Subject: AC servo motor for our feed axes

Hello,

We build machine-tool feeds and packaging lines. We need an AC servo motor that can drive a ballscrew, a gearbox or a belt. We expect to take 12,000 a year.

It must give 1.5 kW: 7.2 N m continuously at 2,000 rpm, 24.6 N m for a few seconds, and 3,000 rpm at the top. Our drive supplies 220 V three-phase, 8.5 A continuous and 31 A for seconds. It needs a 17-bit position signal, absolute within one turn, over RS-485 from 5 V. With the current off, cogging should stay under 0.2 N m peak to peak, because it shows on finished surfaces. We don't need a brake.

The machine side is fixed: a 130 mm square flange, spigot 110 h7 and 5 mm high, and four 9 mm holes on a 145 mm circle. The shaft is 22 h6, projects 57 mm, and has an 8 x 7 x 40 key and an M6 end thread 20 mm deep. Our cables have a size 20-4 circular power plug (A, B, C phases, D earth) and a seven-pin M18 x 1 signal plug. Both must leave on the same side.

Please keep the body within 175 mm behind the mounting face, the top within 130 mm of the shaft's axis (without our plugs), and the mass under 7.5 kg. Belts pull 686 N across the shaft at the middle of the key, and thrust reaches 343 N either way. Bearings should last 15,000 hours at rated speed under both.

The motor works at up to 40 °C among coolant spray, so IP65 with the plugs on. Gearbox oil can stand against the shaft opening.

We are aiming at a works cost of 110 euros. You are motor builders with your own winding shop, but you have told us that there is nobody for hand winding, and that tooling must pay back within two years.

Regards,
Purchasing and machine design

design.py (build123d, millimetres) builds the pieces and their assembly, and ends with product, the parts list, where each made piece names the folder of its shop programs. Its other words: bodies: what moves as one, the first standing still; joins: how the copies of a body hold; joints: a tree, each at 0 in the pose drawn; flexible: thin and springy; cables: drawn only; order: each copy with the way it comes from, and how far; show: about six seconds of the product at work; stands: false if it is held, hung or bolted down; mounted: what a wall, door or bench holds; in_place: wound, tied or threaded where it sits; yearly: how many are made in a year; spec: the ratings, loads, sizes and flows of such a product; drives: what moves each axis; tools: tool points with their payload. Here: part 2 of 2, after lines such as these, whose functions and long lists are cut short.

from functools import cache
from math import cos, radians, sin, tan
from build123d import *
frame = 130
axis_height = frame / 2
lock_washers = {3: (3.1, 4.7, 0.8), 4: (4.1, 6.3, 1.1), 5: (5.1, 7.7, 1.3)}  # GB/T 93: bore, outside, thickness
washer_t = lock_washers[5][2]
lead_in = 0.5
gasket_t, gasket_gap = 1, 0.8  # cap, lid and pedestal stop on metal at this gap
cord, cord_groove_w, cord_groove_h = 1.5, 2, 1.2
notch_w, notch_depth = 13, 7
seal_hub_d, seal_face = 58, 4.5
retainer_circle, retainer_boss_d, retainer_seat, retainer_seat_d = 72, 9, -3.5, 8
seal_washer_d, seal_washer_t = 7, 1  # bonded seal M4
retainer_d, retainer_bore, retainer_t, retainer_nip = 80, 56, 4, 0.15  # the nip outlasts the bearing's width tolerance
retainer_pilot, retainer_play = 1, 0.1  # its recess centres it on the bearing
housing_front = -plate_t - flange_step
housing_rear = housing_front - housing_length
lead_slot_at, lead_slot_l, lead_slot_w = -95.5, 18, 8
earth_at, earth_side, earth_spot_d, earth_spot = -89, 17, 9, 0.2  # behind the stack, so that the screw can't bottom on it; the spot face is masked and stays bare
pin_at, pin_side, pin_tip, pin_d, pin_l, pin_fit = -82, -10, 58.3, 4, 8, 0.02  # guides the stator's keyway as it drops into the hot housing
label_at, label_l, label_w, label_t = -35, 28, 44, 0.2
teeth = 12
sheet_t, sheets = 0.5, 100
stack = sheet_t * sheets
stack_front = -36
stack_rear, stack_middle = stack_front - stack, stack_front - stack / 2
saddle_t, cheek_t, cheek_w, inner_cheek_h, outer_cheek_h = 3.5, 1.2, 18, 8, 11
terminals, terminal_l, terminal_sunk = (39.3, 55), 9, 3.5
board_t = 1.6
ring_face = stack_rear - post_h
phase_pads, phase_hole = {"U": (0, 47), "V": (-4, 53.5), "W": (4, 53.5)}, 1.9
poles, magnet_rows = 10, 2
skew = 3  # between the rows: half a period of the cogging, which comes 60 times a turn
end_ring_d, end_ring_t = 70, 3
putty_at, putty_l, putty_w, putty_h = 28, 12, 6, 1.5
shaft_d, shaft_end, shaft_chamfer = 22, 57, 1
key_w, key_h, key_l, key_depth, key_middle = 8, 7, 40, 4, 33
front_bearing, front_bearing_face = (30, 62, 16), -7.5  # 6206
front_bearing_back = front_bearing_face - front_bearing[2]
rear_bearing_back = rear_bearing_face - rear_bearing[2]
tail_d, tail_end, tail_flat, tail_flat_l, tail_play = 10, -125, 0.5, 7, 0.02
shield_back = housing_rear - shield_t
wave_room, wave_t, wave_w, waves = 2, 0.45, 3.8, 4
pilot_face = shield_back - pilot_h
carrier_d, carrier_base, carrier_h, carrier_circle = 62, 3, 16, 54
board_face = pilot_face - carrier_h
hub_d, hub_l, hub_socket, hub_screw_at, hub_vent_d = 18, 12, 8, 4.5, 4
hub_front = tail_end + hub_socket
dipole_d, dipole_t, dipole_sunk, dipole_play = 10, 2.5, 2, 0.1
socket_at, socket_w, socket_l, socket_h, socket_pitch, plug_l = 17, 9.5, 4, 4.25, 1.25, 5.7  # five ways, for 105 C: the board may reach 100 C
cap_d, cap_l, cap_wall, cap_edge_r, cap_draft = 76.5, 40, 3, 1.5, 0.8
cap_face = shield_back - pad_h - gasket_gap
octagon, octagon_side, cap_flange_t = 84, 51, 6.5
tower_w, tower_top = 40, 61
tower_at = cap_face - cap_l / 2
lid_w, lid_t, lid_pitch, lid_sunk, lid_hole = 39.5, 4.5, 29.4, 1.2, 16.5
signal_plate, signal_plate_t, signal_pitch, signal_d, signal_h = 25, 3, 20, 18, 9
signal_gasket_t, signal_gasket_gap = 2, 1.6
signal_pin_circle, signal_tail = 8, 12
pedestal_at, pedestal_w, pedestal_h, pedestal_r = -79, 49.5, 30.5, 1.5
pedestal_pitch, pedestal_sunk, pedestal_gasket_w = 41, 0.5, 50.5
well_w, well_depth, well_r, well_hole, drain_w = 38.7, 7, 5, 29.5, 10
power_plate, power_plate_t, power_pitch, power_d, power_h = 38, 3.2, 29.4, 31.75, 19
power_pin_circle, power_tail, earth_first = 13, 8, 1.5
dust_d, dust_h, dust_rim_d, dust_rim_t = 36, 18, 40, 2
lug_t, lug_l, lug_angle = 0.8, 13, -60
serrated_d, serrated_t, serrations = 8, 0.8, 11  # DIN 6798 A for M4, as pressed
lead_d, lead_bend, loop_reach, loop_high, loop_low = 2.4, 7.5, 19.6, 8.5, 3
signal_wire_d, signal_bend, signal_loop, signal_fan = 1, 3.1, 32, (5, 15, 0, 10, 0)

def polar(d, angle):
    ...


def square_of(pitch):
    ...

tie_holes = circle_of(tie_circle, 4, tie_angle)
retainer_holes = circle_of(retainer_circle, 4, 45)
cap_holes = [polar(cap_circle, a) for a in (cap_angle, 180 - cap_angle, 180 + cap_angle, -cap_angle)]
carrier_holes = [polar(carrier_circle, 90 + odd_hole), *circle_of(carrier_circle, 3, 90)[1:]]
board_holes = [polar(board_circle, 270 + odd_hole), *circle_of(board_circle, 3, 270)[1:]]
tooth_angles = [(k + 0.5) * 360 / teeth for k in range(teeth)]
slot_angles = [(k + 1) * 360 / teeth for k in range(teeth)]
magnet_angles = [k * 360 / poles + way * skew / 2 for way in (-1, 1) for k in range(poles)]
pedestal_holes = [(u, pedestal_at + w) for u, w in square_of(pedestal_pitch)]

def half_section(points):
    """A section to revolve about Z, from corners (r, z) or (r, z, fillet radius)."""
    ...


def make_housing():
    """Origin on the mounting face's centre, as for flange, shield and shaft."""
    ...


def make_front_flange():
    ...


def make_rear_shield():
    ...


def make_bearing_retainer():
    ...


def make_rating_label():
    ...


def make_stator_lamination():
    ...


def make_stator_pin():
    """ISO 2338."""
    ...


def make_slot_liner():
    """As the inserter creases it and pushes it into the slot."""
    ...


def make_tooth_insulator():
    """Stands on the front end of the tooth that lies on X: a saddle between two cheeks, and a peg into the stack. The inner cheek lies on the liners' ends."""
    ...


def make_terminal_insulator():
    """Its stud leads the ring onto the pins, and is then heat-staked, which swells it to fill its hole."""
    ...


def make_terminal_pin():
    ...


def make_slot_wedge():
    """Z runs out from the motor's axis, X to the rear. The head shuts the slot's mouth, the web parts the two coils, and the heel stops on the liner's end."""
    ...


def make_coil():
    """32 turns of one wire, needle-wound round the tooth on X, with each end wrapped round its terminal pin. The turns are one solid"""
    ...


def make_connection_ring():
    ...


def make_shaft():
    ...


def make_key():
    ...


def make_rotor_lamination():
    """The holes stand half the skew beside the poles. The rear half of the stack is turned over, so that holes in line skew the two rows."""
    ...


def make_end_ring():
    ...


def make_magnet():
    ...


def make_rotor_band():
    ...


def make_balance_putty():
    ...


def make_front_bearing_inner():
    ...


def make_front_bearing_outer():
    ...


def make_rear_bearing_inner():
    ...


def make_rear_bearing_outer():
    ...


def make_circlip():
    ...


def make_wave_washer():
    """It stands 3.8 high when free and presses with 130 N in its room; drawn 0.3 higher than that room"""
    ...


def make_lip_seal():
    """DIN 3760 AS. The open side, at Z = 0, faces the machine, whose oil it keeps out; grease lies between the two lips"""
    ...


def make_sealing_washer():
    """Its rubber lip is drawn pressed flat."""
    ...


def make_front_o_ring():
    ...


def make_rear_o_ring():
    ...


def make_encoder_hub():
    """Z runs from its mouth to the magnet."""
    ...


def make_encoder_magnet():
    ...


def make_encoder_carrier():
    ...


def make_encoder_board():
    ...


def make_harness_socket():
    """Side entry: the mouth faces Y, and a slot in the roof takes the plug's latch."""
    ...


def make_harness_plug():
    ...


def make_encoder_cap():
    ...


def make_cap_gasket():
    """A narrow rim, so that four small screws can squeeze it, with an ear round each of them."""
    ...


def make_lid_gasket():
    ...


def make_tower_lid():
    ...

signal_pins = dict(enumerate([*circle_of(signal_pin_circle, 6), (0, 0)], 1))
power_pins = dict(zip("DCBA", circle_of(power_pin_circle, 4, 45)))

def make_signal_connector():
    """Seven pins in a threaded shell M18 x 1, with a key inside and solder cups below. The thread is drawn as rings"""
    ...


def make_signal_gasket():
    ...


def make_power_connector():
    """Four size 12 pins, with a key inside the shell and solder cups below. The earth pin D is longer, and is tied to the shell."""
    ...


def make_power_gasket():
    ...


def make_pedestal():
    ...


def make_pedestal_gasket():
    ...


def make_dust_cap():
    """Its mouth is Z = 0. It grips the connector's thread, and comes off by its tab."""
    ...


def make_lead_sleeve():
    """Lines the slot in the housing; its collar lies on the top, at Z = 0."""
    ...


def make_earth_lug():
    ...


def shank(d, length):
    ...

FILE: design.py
def socket_screw(d, length):
    """ISO 4762."""
    head, key = {4: (7, 3), 5: (8.5, 4)}[d]
    with BuildPart() as screw:
        revolve(half_section([*shank(d, length), (head / 2, 0), (head / 2, 0.9 * d), (head / 2 - 0.08 * d, d), (0, d)]), Axis.Z)
        with BuildSketch(Plane.XY.offset(d)):
            RegularPolygon(key / 2, 6, major_radius=False)
        extrude(amount=-0.55 * d, mode=Mode.SUBTRACT)
    return screw.part


def pan_screw(d, length):
    """ISO 7045."""
    head, high = {2.5: (5, 2.1), 3: (5.6, 2.4), 4: (8, 3.1)}[d]
    with BuildPart() as screw:
        revolve(half_section([*shank(d, length), (head / 2, 0), (head / 2, high, 0.55 * high), (0, high)]), Axis.Z)
        with BuildSketch(Plane.XY.offset(high)):
            Rectangle(d, 0.25 * d)
            Rectangle(0.25 * d, d)
        extrude(amount=-0.6 * high, mode=Mode.SUBTRACT)
    return screw.part


def make_tie_screw():
    return socket_screw(5, 20)


def make_retainer_screw():
    return socket_screw(4, 25)


def make_pedestal_screw():
    return pan_screw(3, 35)


def make_cap_screw():
    return pan_screw(3, 12)


def make_lid_screw():
    return pan_screw(3, 10)


def make_connector_screw():
    return pan_screw(3, 8)


def make_carrier_screw():
    return pan_screw(3, 8)


def make_board_screw():
    return pan_screw(2.5, 6)


def make_earth_screw():
    return pan_screw(4, 8)


def make_set_screw():
    """ISO 4026 M3 x 4."""
    with BuildPart() as screw:
        revolve(half_section([*shank(3, 4), (0, 0)]), Axis.Z)
        with BuildSketch():
            RegularPolygon(1.5 / 2, 6, major_radius=False)
        extrude(amount=-2, mode=Mode.SUBTRACT)
    return screw.part


def lock_washer(bore, outside, thickness):
    """Split, and drawn pressed flat."""
    with BuildPart() as washer:
        with BuildSketch():
            Circle(outside / 2)
            Circle(bore / 2, mode=Mode.SUBTRACT)
            Rectangle(outside, 0.4, align=(Align.MIN, Align.CENTER), mode=Mode.SUBTRACT)
        extrude(amount=thickness)
    return washer.part


def make_spring_washer():
    return lock_washer(*lock_washers[5])


def make_earth_washer():
    return lock_washer(*lock_washers[4])


def make_cap_washer():
    return lock_washer(*lock_washers[3])


def make_serrated_washer():
    """Its teeth bite through the oxide on the spot face; they are drawn pressed flat."""
    with BuildPart() as washer:
        with BuildSketch():
            Circle(serrated_d / 2)
            Circle(4.3 / 2, mode=Mode.SUBTRACT)
            with PolarLocations(serrated_d / 2, serrations):
                Rectangle(2, 0.4, mode=Mode.SUBTRACT)
        extrude(amount=serrated_t)
    return washer.part


# ---------------------------------------------------------------- places


def ahead(x, u=0, v=0):
    """On the axis at station x, or u and v beside it, with Z toward the shaft's end."""
    return Plane(origin=(x, 0, axis_height), x_dir=(0, 1, 0), z_dir=(1, 0, 0)).location * Pos(u, v)


def astern(x, u=0, v=0):
    """The same with Z toward the encoder."""
    return ahead(x, u, v) * Rot(0, 180, 0)


def squeezed(face, t=gasket_t, gap=gasket_gap):
    """Where a gasket starts that is drawn at its free thickness, in the middle of its gap."""
    return face - (t - gap) / 2


pedestal_foot = frame + gasket_gap
well_floor = pedestal_foot + pedestal_h - well_depth
power_foot = well_floor + gasket_gap
lid_foot = axis_height + tower_top + gasket_gap
signal_foot = lid_foot + lid_t + signal_gasket_gap
board_back = board_face - board_t
plug_mouth = socket_at - socket_l / 2 + 1
lug_foot = frame - earth_spot + serrated_t

if __name__ == "__main__":
    stator_sheet, rotor_sheet, liner, insulator, coil = make_stator_lamination(), make_rotor_lamination(), make_slot_liner(), make_tooth_insulator(), make_coil()
    magnet, end_ring, putty, washer = make_magnet(), make_end_ring(), make_balance_putty(), make_spring_washer()
    tie_screw, retainer_screw, cap_screw, carrier_screw = make_tie_screw(), make_retainer_screw(), make_cap_screw(), make_carrier_screw()
    board_screw, pedestal_screw, connector_screw = make_board_screw(), make_pedestal_screw(), make_connector_screw()
    lid_screw, sealing_washer, cap_washer = make_lid_screw(), make_sealing_washer(), make_cap_washer()
    rear_insulator, terminal_pin, wedge = make_terminal_insulator(), make_terminal_pin(), make_slot_wedge()
    assembly = Compound(children=[
        ahead(0) * make_housing(),  # Housing-1
        ahead(0) * make_front_flange(),  # Front flange-1
        ahead(0) * make_rear_shield(),  # Rear shield-1
        *[ahead(-notch_depth, u, v) * washer for u, v in tie_holes],  # Spring washer
        *[astern(shield_back, u, v) * washer for u, v in tie_holes],  # Spring washer
        *[ahead(washer_t - notch_depth, u, v) * tie_screw for u, v in tie_holes],  # Tie screw
        *[astern(shield_back - washer_t, u, v) * tie_screw for u, v in tie_holes],  # Tie screw
        ahead(housing_front - lead_in - cord_groove_w / 2) * make_front_o_ring(),  # Front O-ring-1
        ahead(housing_rear + lead_in + cord_groove_w / 2) * make_rear_o_ring(),  # Rear O-ring-1
        Pos(label_at, 0, frame) * make_rating_label(),  # Rating label-1
        *[ahead(stack_front - (k + 1) * sheet_t) * stator_sheet for k in range(sheets)],  # Stator lamination
        Pos(pin_at, pin_side, axis_height + pin_tip) * make_stator_pin(),  # Stator pin-1
        *[ahead(stack_middle) * Rot(0, 0, a) * liner for a in tooth_angles],  # Slot liner
        *[ahead(stack_front) * Rot(0, 0, a) * insulator for a in tooth_angles],  # Tooth insulator
        *[ahead(stack_rear) * Rot(0, 0, a) * Rot(180, 0, 0) * rear_insulator for a in tooth_angles],  # Terminal insulator
        *[ahead(stack_rear - outer_cheek_h + terminal_sunk - terminal_l) * Rot(0, 0, a) * Pos(r, 0) * terminal_pin for a in tooth_angles for r in terminals],  # Terminal pin
        *[ahead(stack_middle) * Rot(0, 0, a) * coil for a in tooth_angles],  # Coil
        *[ahead(stack_middle) * Rot(0, 0, a) * Rot(0, 90, 0) * wedge for a in slot_angles],  # Slot wedge
        ahead(ring_face - board_t) * make_connection_ring(),  # Connection ring-1
        ahead(0) * make_shaft(),  # Shaft-1
        Pos(key_middle, 0, axis_height + shaft_d / 2 - key_depth) * make_key(),  # Key-1
        *[ahead(x) * end_ring for x in (stack_front, stack_rear - end_ring_t)],  # End ring
        *[ahead(stack_front - (k + 1) * sheet_t) * Rot(0, 0, -skew / 2) * rotor_sheet for k in range(sheets // 2)],  # Rotor lamination
        *[ahead(stack_middle - k * sheet_t) * Rot(0, 0, skew / 2) * Rot(180, 0, 0) * rotor_sheet for k in range(sheets // 2)],  # Rotor lamination
        *[ahead(stack_front - (k // poles + 1) * stack / magnet_rows) * Rot(0, 0, a) * magnet for k, a in enumerate(magnet_angles)],  # Magnet
        ahead(stack_rear) * make_rotor_band(),  # Rotor band-1
        *[place * putty for place in (ahead(stack_front + end_ring_t, 0, -putty_at), astern(stack_rear - end_ring_t, 0, putty_at))],  # Balance putty
        ahead(front_bearing_back) * make_front_bearing_inner(),  # Front bearing inner-1
        ahead(front_bearing_back) * make_front_bearing_outer(),  # Front bearing outer-1
        ahead(front_bearing_face) * make_circlip(),  # Circlip-1
        ahead(front_bearing_back + retainer_pilot - retainer_t) * make_bearing_retainer(),  # Bearing retainer-1
        *[ahead(retainer_seat, u, v) * sealing_washer for u, v in retainer_holes],  # Sealing washer
        *[ahead(retainer_seat + seal_washer_t, u, v) * retainer_screw for u, v in retainer_holes],  # Retainer screw
        astern(seal_face) * make_lip_seal(),  # Lip seal-1
        ahead(rear_bearing_back) * make_rear_bearing_inner(),  # Rear bearing inner-1
        ahead(rear_bearing_back) * make_rear_bearing_outer(),  # Rear bearing outer-1
        ahead(rear_bearing_back - wave_room) * make_wave_washer(),  # Wave washer-1
        astern(hub_front) * make_encoder_hub(),  # Encoder hub-1
        Pos(hub_front - hub_screw_at, 0, axis_height + tail_d / 2 - tail_flat + 4) * make_set_screw(),  # Set screw-1
        astern(hub_front - hub_l + dipole_sunk) * make_encoder_magnet(),  # Encoder magnet-1
        astern(pilot_face) * make_encoder_carrier(),  # Encoder carrier-1
        *[astern(pilot_face - carrier_base) * Pos(u, v) * carrier_screw for u, v in carrier_holes],  # Carrier screw
        astern(board_face) * make_encoder_board(),  # Encoder board-1
        *[astern(board_back) * Pos(u, v) * board_screw for u, v in board_holes],  # Board screw
        astern(board_back, 0, socket_at) * make_harness_socket(),  # Harness socket-1
        astern(board_back - 0.6, 0, plug_mouth) * make_harness_plug(),  # Harness plug-1
        ahead(squeezed(cap_face)) * make_cap_gasket(),  # Cap gasket-1
        ahead(cap_face) * make_encoder_cap(),  # Encoder cap-1
        *[astern(cap_face - cap_flange_t, u, v) * cap_washer for u, v in cap_holes],  # Cap washer
        *[astern(cap_face - cap_flange_t - lock_washers[3][2], u, v) * cap_screw for u, v in cap_holes],  # Cap screw
        Pos(tower_at, 0, squeezed(axis_height + tower_top)) * make_lid_gasket(),  # Lid gasket-1
        Pos(tower_at, 0, lid_foot) * make_tower_lid(),  # Tower lid-1
        *[Pos(tower_at + u, v, lid_foot + lid_t - lid_sunk) * lid_screw for u, v in square_of(lid_pitch)],  # Lid screw
        Pos(tower_at, 0, squeezed(lid_foot + lid_t, signal_gasket_t, signal_gasket_gap)) * make_signal_gasket(),  # Signal gasket-1
        Pos(tower_at, 0, signal_foot) * make_signal_connector(),  # Signal connector-1
        *[Pos(tower_at + u, v, signal_foot + signal_plate_t) * connector_screw for u, v in square_of(signal_pitch)],  # Connector screw
        Pos(lead_slot_at, 0, frame) * make_lead_sleeve(),  # Lead sleeve-1
        Pos(earth_at, earth_side, frame - earth_spot) * make_serrated_washer(),  # Serrated washer-1
        Pos(earth_at, earth_side, lug_foot) * Rot(0, 0, lug_angle) * make_earth_lug(),  # Earth lug-1
        Pos(earth_at, earth_side, lug_foot + lug_t) * make_earth_washer(),  # Earth washer-1
        Pos(earth_at, earth_side, lug_foot + lug_t + lock_washers[4][2]) * make_earth_screw(),  # Earth screw-1
        Pos(pedestal_at, 0, squeezed(frame)) * make_pedestal_gasket(),  # Pedestal gasket-1
        Pos(pedestal_at, 0, pedestal_foot) * make_pedestal(),  # Pedestal-1
        *[Pos(x, u, pedestal_foot + pedestal_h - pedestal_sunk) * pedestal_screw for u, x in pedestal_holes],  # Pedestal screw
        Pos(pedestal_at, 0, squeezed(well_floor)) * make_power_gasket(),  # Power gasket-1
        Pos(pedestal_at, 0, power_foot) * make_power_connector(),  # Power connector-1
        *[Pos(pedestal_at + u, v, power_foot + power_plate_t) * connector_screw for u, v in square_of(power_pitch)],  # Connector screw
        Pos(pedestal_at, 0, power_foot + power_plate_t + power_h + dust_rim_t - dust_h) * make_dust_cap(),  # Dust cap-1
    ])


def copies(name, count, first=1):
    return [f"{name}-{k}" for k in range(first, first + count)]


def made(name, material, finish, **more):
    return {name: {"folder": name.lower().replace(" ", "_"), "material": material, "finish": finish, **more}}


def screw(name, standard):
    return {name: {"bought": standard, "finish": "zinc steel"}}


def put(names, way, travel):
    return {"put": [names] if isinstance(names, str) else names, "from": way, "travel": travel}


def stacked(names):
    return [{"put": names[:1]}, *(put(name, REAR, 5) for name in names[1:])]


def in_pedestal(x, y, height, way):
    return ["frame", [pedestal_at + x, y, frame + height], way]


def loop_to(pin):
    """Once round the pedestal's room and up into a solder cup. The leads to the rear pins lie high, those to the front pins pass below them."""
    (x, y), cup = power_pins[pin], power_foot - power_tail - frame
    side, start = (1 if y > 0 else -1), phase_pads["W"][0]
    if x < 0:
        r = (loop_reach - start) / 2
        loop = [(x + lead_bend, side * start, loop_high, FRONT), (x + lead_bend + r, side * (start + r), loop_high, [0, side, 0]), (x + lead_bend, side * loop_reach, loop_high, REAR),
                (x, y + side * lead_bend, cup - lead_bend, [0, -side, 0])]
    else:
        middle = loop_reach / 2 + 0.5
        loop = [(loop_reach, side * middle, loop_low + 1, [0, side, -0.2]), (x + lead_bend, side * (middle + lead_bend), loop_low, [-1, 0, 0.1]), (x, side * middle, loop_high - 2, [0, -side, 0.6])]
    return [in_pedestal(*place) for place in (*loop, (x, y, cup, UP))]


def phase_lead(phase, pin, colour):
    (u, v), slot = phase_pads[phase], lead_slot_at - pedestal_at - 0.5
    between = [] if u else [in_pedestal(loop_reach / 2, 0, loop_high, FRONT)]
    return {"d": lead_d, "finish": colour, "through": [["frame", [ring_face, u, axis_height + v], [1, 0, 1]], in_pedestal(slot, u, 1, UP), in_pedestal(slot + lead_bend, u, loop_high, FRONT),
                                                       *between, *loop_to(pin)]}


def earth_lead(pin, colour):
    x, y = polar(2 * lug_l, lug_angle)
    return {"d": lead_d, "finish": colour, "through": [in_pedestal(earth_at - pedestal_at + x, earth_side + y, lug_foot - frame + 2, [x, y, 0]), in_pedestal(loop_reach / 2, 0, 2, FRONT), *loop_to(pin)]}


def signal_wire(way, pin, colour):
    """From the plug down behind the board and up again through the tower."""
    (x, y), u, r = signal_pins[pin], (way - 3) * socket_pitch, signal_bend
    start, top = board_back - 2, axis_height + plug_mouth + plug_l
    fold = [(0, 0, UP), (r, r, REAR), (2 * r, 0, DOWN), (2 * r, -signal_loop, DOWN), (3 * r, -signal_loop - r, REAR), (4 * r, -signal_loop, UP), (4 * r, signal_fan[way - 1], UP)]
    return {"d": signal_wire_d, "finish": colour, "through": [*(["frame", [start - back, u, top + up], heading] for back, up, heading in fold),
                                                              ["frame", [tower_at + x, y, signal_foot - signal_tail], UP]]}


FRONT, REAR, UP, DOWN = [1, 0, 0], [-1, 0, 0], [0, 0, 1], [0, 0, -1]
BLACK = "#26282a paint"
stator_sheets, rotor_sheets = copies("Stator lamination", sheets), copies("Rotor lamination", sheets)
coils, liners, magnets = copies("Coil", teeth), copies("Slot liner", teeth), copies("Magnet", poles * magnet_rows)
front_insulators, rear_insulators = copies("Tooth insulator", teeth), copies("Terminal insulator", teeth)
terminal_pins, wedges = copies("Terminal pin", 2 * teeth), copies("Slot wedge", teeth)

product = {
    "name": "AC servo motor, 130 flange, 1.5 kW",
    "yearly": 12000,
    "pieces": {
        **made("Housing", "aluminium 6063-T6", "#303435 paint"),
        **made("Front flange", "aluminium A380", BLACK),
        **made("Rear shield", "aluminium A380", BLACK),
        **made("Bearing retainer", "structural steel S355", "zinc steel"),
        **made("Rating label", "PET", "#c8c8c8 plastic"),
        **made("Stator lamination", "electrical steel M400-50A", "steel"),  # bought annealed, and insulated with bonding varnish
        **made("Rotor lamination", "electrical steel M400-50A", "steel"),  # the same strip
        **made("Tooth insulator", "PA6-GF30 V0", "#d9cfa3 plastic"),
        **made("Terminal insulator", "PA6-GF30 V0", "#d9cfa3 plastic", set=True),
        **made("Slot wedge", "PA6-GF30 V0", "#d9cfa3 plastic"),
        **made("Connection ring", "FR4", "green"),
        **made("Shaft", "steel C45", "steel"),
        **made("End ring", "aluminium 5052-H32", "aluminium"),
        **made("Encoder hub", "brass C360", "brass"),
        **made("Encoder carrier", "aluminium A380", "aluminium"),
        **made("Encoder board", "FR4", "green"),
        **made("Encoder cap", "aluminium A380", BLACK),
        **made("Tower lid", "aluminium A380", BLACK),
        **made("Pedestal", "aluminium A380", BLACK),
        **made("Cap gasket", "rubber NBR", "black rubber"),
        **made("Lid gasket", "rubber NBR", "black rubber"),
        **made("Pedestal gasket", "rubber NBR", "black rubber"),
        **made("Lead sleeve", "silicone", "black rubber"),
        **made("Dust cap", "TPE", "#1e1e20 plastic"),
        "Coil": {"bought": "enamelled copper winding wire 1.12 mm, grade 2, class F, 4.8 m for 32 turns, 8.5 A", "material": "copper", "finish": "copper", "grams": 43},
        "Terminal pin": {"bought": "tinned copper terminal pin, square, 1 x 1 x 9", "material": "copper", "finish": "tin", "grams": 0.08},
        "Slot liner": {"bought": "slot insulation DMD 0.25 mm, class F, 52 mm from a roll 55 wide", "material": "PET", "finish": "#efe9d8 plastic", "grams": 0.8, "flexible": True},
        "Magnet": {"bought": "NdFeB N38SH rotor segment magnet 25 x 17 x 4.75", "material": "steel", "finish": "nickel", "grams": 14},
        "Rotor band": {"bought": "aramid banding tape with epoxy, 0.25 mm", "material": "aramid", "finish": "#c9b25a plastic", "grams": 4},
        "Balance putty": {"bought": "epoxy balancing putty", "material": "epoxy", "finish": "#7d8580 plastic", "grams": 0.2},
        "Key": {"bought": "parallel key DIN 6885 A 8 x 7 x 40", "material": "steel C45", "finish": "steel", "grams": 17},
        "Front bearing inner": {"bought": "ball bearing 6206-2RS 30 x 62 x 16", "material": "bearing steel 100Cr6", "finish": "steel", "grams": 90},
        "Front bearing outer": {"bought": "ball bearing 6206-2RS 30 x 62 x 16", "material": "bearing steel 100Cr6", "finish": "steel", "grams": 110},
        "Rear bearing inner": {"bought": "ball bearing 6204-2RS 20 x 47 x 14", "material": "bearing steel 100Cr6", "finish": "steel", "grams": 46},
        "Rear bearing outer": {"bought": "ball bearing 6204-2RS 20 x 47 x 14", "material": "bearing steel 100Cr6", "finish": "steel", "grams": 60},
        "Circlip": {"bought": "circlip DIN 471 30 x 1.5", "material": "spring steel", "finish": "blackened steel", "grams": 3.3, "flexible": True},
        "Wave washer": {"bought": "bearing preload wave spring washer for a 47 bore, 3.8 high, 130 N at 2", "material": "spring steel", "finish": "blackened steel", "grams": 1.8, "flexible": True},
        "Lip seal": {"bought": "radial shaft lip seal DIN 3760 AS 28 x 47 x 7 NBR", "material": "rubber NBR", "finish": "black rubber", "grams": 11},
        "Front O-ring": {"bought": "ORING 118x1.5", "material": "rubber NBR"},
        "Rear O-ring": {"bought": "ORING 120x1.5", "material": "rubber NBR"},
        "Encoder magnet": {"bought": "MAGNET 10x2.5"},  # magnetised across its diameter, in a grade for 150 C
        "Harness socket": {"bought": "wire-to-board socket, 1.25 pitch, side entry, 5 ways, keyed, 50 V 1 A, rated to 105 C", "material": "PA6", "finish": "#ece6d4 plastic", "grams": 0.3},  # with tinned contacts
        "Harness plug": {"bought": "latching plug of the same series as the harness socket, 1.25 pitch, 5 ways, keyed, 50 V 1 A, rated to 105 C", "material": "PA6", "finish": "#f4f4f0 plastic", "grams": 0.2},  # with tinned contacts
        "Signal connector": {"bought": "circular flange connector M18 x 1, 7 pins, 30 V 3 A", "material": "zinc", "finish": "chrome", "grams": 20},
        "Signal gasket": {"bought": "flange gasket 25 x 25 x 2 for circular connectors", "material": "rubber NBR", "finish": "black rubber", "grams": 1},
        "Power connector": {"bought": "circular connector MS3102A20-4P, PE type with a leading earth pin, 4 pins, 500 V 23 A", "material": "aluminium", "finish": "#2c2e2c paint", "grams": 38},
        "Power gasket": {"bought": "flange gasket for MIL-DTL-5015 shell 20", "material": "rubber NBR", "finish": "black rubber", "grams": 1},
        "Earth lug": {"bought": "ring terminal DIN 46234 M4 for 1.5 mm2, earth", "material": "copper", "finish": "tin", "grams": 0.8},
        "Spring washer": {"bought": "spring lock washer GB/T 93 M5", "material": "spring steel", "finish": "zinc steel", "grams": 0.3},
        "Earth washer": {"bought": "spring lock washer GB/T 93 M4", "material": "spring steel", "finish": "zinc steel", "grams": 0.2},
        "Cap washer": {"bought": "spring lock washer GB/T 93 M3", "material": "spring steel", "finish": "zinc steel", "grams": 0.06},
        "Serrated washer": {"bought": "serrated lock washer DIN 6798 A M4", "material": "spring steel", "finish": "zinc steel", "grams": 0.2},
        "Sealing washer": {"bought": "bonded sealing washer M4, 4.5 x 7 x 1", "material": "steel", "finish": "zinc steel", "grams": 0.2},
        "Stator pin": {"bought": "ISO2338 4x8"},
        # The retainer's screws and the set screw go in with thread-locker, which isn't among the joins
        **screw("Tie screw", "ISO4762 M5x20"),
        **screw("Retainer screw", "ISO4762 M4x25"),
        **screw("Pedestal screw", "ISO7045 M3x35"),
        **screw("Cap screw", "ISO7045 M3x12"),
        **screw("Lid screw", "ISO7045 M3x10"),
        **screw("Connector screw", "ISO7045 M3x8"),
        **screw("Carrier screw", "ISO7045 M3x8"),
        **screw("Board screw", "ISO7045 M2.5x6"),
        **screw("Earth screw", "ISO7045 M4x8"),
        **screw("Set screw", "ISO4026 M3x4"),
    },
    "bodies": {
        "frame": ["Housing-1"],
        "rotor": ["Shaft-1", "Key-1", *copies("End ring", 2), *rotor_sheets, *magnets, "Rotor band-1", *copies("Balance putty", 2), "Front bearing inner-1", "Rear bearing inner-1",
                  "Circlip-1", "Encoder hub-1", "Set screw-1", "Encoder magnet-1"],
    },
    "joins": [
        *([a, b, "glue"] for pack in (stator_sheets, rotor_sheets) for a, b in zip(pack, pack[1:])),
        *([sheet, "Housing-1", "press"] for sheet in stator_sheets),  # shrunk in: at 100 C the loosest seat still holds over 200 N m
        ["Stator pin-1", "Housing-1", "press"],
        *([sheet, "Shaft-1", "press"] for sheet in (*rotor_sheets, *copies("End ring", 2))),
        # The winding's varnish bonds liners, wedges and insulators to the stack; until then the winder's nest and the coils hold them
        *([liner, stator_sheets[sheets // 2], "glue"] for liner in liners),
        *([insulator, stator_sheets[0], "glue"] for insulator in front_insulators),
        *([insulator, stator_sheets[-1], "glue"] for insulator in rear_insulators),
        *([coil, insulator, "tie"] for side in (front_insulators, rear_insulators) for coil, insulator in zip(coils, side)),
        *([wedge, liner, "glue"] for wedge, liner in zip(wedges, liners)),
        *([pin, rear_insulators[k // 2], "press"] for k, pin in enumerate(terminal_pins)),
        *([pin, other, "solder"] for k, pin in enumerate(terminal_pins) for other in (coils[k // 2], "Connection ring-1")),
        *([insulator, "Connection ring-1", "stake"] for insulator in rear_insulators),
        *([magnet, rotor_sheets[(2 * (k // poles) + 1) * sheets // (2 * magnet_rows)], "glue"] for k, magnet in enumerate(magnets)),
        ["Rotor band-1", "Magnet-1", "glue"],  # it cures onto all twenty magnets
        *([f"Balance putty-{k}", f"End ring-{k}", "glue"] for k in (1, 2)),
        ["Key-1", "Shaft-1", "press"], ["Front bearing inner-1", "Shaft-1", "press"], ["Rear bearing inner-1", "Shaft-1", "press"], ["Circlip-1", "Shaft-1", "snap"],
        ["Lip seal-1", "Front flange-1", "press"], ["Encoder magnet-1", "Encoder hub-1", "glue"],
        ["Harness socket-1", "Encoder board-1", "solder"],
        ["Harness plug-1", "Harness socket-1", "press"],  # its contacts grip and its latch clicks in
        ["Lead sleeve-1", "Housing-1", "press"], ["Dust cap-1", "Power connector-1", "press"], ["Rating label-1", "Housing-1", "glue"],
    ],
    "joints": [{"name": "shaft", "type": "hinge", "on": "frame", "moves": "rotor", "at": [0, 0, axis_height], "axis": FRONT}],
    # 0.87 N m/A when hot, 0.67 ohm between lines when cold: 8.5 A rated, 31 A for seconds; 3,000 rpm takes 170 V
    "drives": [{"joint": "shaft", "by": ["Coil-1", "Magnet-1"], "rated": 7.2, "peak": 24.6, "speed": 18000, "brake": False}],
    "tools": [{"on": "Shaft-1", "at": [key_middle, 0, axis_height], "payload_kg": 70}],
    # Power: the drive in its cabinet gives three phases, 220 V, 8.5 A rated and 31 A for seconds, to the power connector: A is U, B is V, C is W.
    #   Leads U, V and W, 1.5 mm2, reach the connection ring, which joins four coils in series to a phase and the phases in star.
    #   The fuses and the overload protection are the drive's.
    # Earth: pin D of the power connector, 1.5 mm2, to the lug on the housing's bare spot face. Bare registers bond flange, shield and cap to the housing.
    #   The pedestal is bonded twice, by dry screws in bare threads: to the housing, and to the connector's earthed shell.
    # Encoder: the drive gives 5 V, 0.1 A, to pins 7 and 5 of the signal connector and reads RS-485 on pins 6 and 4.
    #   Pin 1 is the shield; it reaches the frame through a plated screw hole of the board and the bare carrier.
    #   Five wires of 0.14 mm2 reach the harness plug; the board makes its own 3.3 V.
    # There is no brake and no fan. The stop button acts on the drive, which cuts the phases.
    "cables": [
        earth_lead("D", "#9bc020 plastic"), phase_lead("U", "A", "red plastic"), phase_lead("V", "B", "white plastic"), phase_lead("W", "C", "blue plastic"),
        signal_wire(1, 7, "red plastic"), signal_wire(2, 5, "black plastic"), signal_wire(3, 6, "blue plastic"), signal_wire(4, 4, "yellow plastic"), signal_wire(5, 1, "grey plastic"),
    ],
    # The phase leads go in with the stator; they and the earth lead are soldered to the power connector just before it is screwed down
    # The signal head comes with its wires and plug, which goes down the open tower into its socket
    "order": [
        {"group": "stator", "steps": [
            *stacked(stator_sheets), put(liners, REAR, 60), put(front_insulators, FRONT, 10), put(rear_insulators, REAR, 10),
            put(terminal_pins, REAR, 10), {"put": coils, "in_place": "wound"}, put(wedges, FRONT, 70), put("Connection ring-1", REAR, 10)]},
        {"group": "rotor core", "steps": stacked(rotor_sheets)},
        {"group": "rotor", "steps": [
            {"put": ["Shaft-1"]}, put("End ring-1", REAR, 95), put("@rotor core", REAR, 95), put("End ring-2", REAR, 45),
            *(put(magnet, [0, *polar(2, a)], 10) for magnet, a in zip(magnets, magnet_angles)),
            {"put": ["Rotor band-1"], "in_place": "wound"}, put("Balance putty-1", FRONT, 10), put("Balance putty-2", REAR, 10),
            put(["Rear bearing inner-1", "Rear bearing outer-1"], REAR, 35)]},
        # The bearing is clamped in the bare flange; a sleeve through the throat backs its inner ring while the rotor is pressed in
        {"group": "front end", "steps": [
            {"put": ["Front flange-1"]}, put(["Front bearing inner-1", "Front bearing outer-1"], REAR, 20), put("Bearing retainer-1", REAR, 10),
            put(copies("Sealing washer", 4), FRONT, 15), put(copies("Retainer screw", 4), FRONT, 35),
            put("Front O-ring-1", REAR, 15), put("@rotor", REAR, 90), put("Circlip-1", FRONT, 70)]},
        {"group": "shield", "steps": [{"put": ["Rear shield-1"]}, put("Rear O-ring-1", FRONT, 15), put("Wave washer-1", FRONT, 20)]},
        {"group": "encoder board", "steps": [{"put": ["Encoder board-1"]}, put("Harness socket-1", REAR, 10)]},
        {"group": "signal head", "steps": [
            {"put": ["Tower lid-1"]}, put("Lid gasket-1", DOWN, 10), put("Signal gasket-1", UP, 10), put("Signal connector-1", UP, 20), put(copies("Connector screw", 4), UP, 25)]},
        {"put": ["Housing-1"]}, put("Stator pin-1", UP, 12), put("@stator", REAR, 90), put("@front end", FRONT, 115),
        put(copies("Spring washer", 4), FRONT, 10), put(copies("Tie screw", 4), FRONT, 30),
        put("@shield", REAR, 35), put(copies("Spring washer", 4, 5), REAR, 10), put(copies("Tie screw", 4, 5), REAR, 30),
        put("Lip seal-1", FRONT, 65), put("Key-1", UP, 10),
        put("Lead sleeve-1", UP, 10), put("Serrated washer-1", UP, 10), put("Earth lug-1", UP, 10), put("Earth washer-1", UP, 10), put("Earth screw-1", UP, 15),
        put("Pedestal gasket-1", UP, 10), put("Pedestal-1", UP, 15), put(copies("Pedestal screw", 4), UP, 40),
        put("Power gasket-1", UP, 10), put("Power connector-1", UP, 20), put(copies("Connector screw", 4, 5), UP, 30),
        put("Encoder hub-1", REAR, 15), put("Set screw-1", UP, 10), put("Encoder magnet-1", REAR, 10),
        put("Encoder carrier-1", REAR, 20), put(copies("Carrier screw", 3), REAR, 25),
        put("@encoder board", REAR, 10), put(copies("Board screw", 3), REAR, 15),
        put("Cap gasket-1", REAR, 30), put("Encoder cap-1", REAR, 30), put(copies("Cap washer", 4), REAR, 40), put(copies("Cap screw", 4), REAR, 50),
        put("Harness plug-1", UP, 50), put("@signal head", UP, 15), put(copies("Lid screw", 4), UP, 20),
        put("Rating label-1", UP, 10), put("Dust cap-1", UP, 20),
    ],
    "show": [{"move": {"shaft": 90}, "seconds": 0.8}, {"move": {"shaft": 180}, "seconds": 0.8}, {"move": {"shaft": -180}, "seconds": 1.4}, {"move": {"shaft": 1080}, "seconds": 3, "steady": True}],
    "stands": False,
    "mounted": ["Front flange-1"],
    "spec": {
        "size": [shaft_end - cap_face + cap_l, frame, 179.3], "grams": 6300, "volts": 220, "watts": 1500, "ip": 65,  # IP65 with both plugs on
        "mates": [["Front flange-1", "PCD 145"], ["Shaft-1", "M6"]],
        "loads": [{"on": "Shaft-1", "newtons": 686, "way": [0, 0, -1], "at": [key_middle, 0, axis_height]}, {"on": "Shaft-1", "newtons": 343, "way": REAR, "at": [shaft_end, 0, axis_height]},
                  {"joint": "shaft", "newton_metres": 24.6}],
    },
}
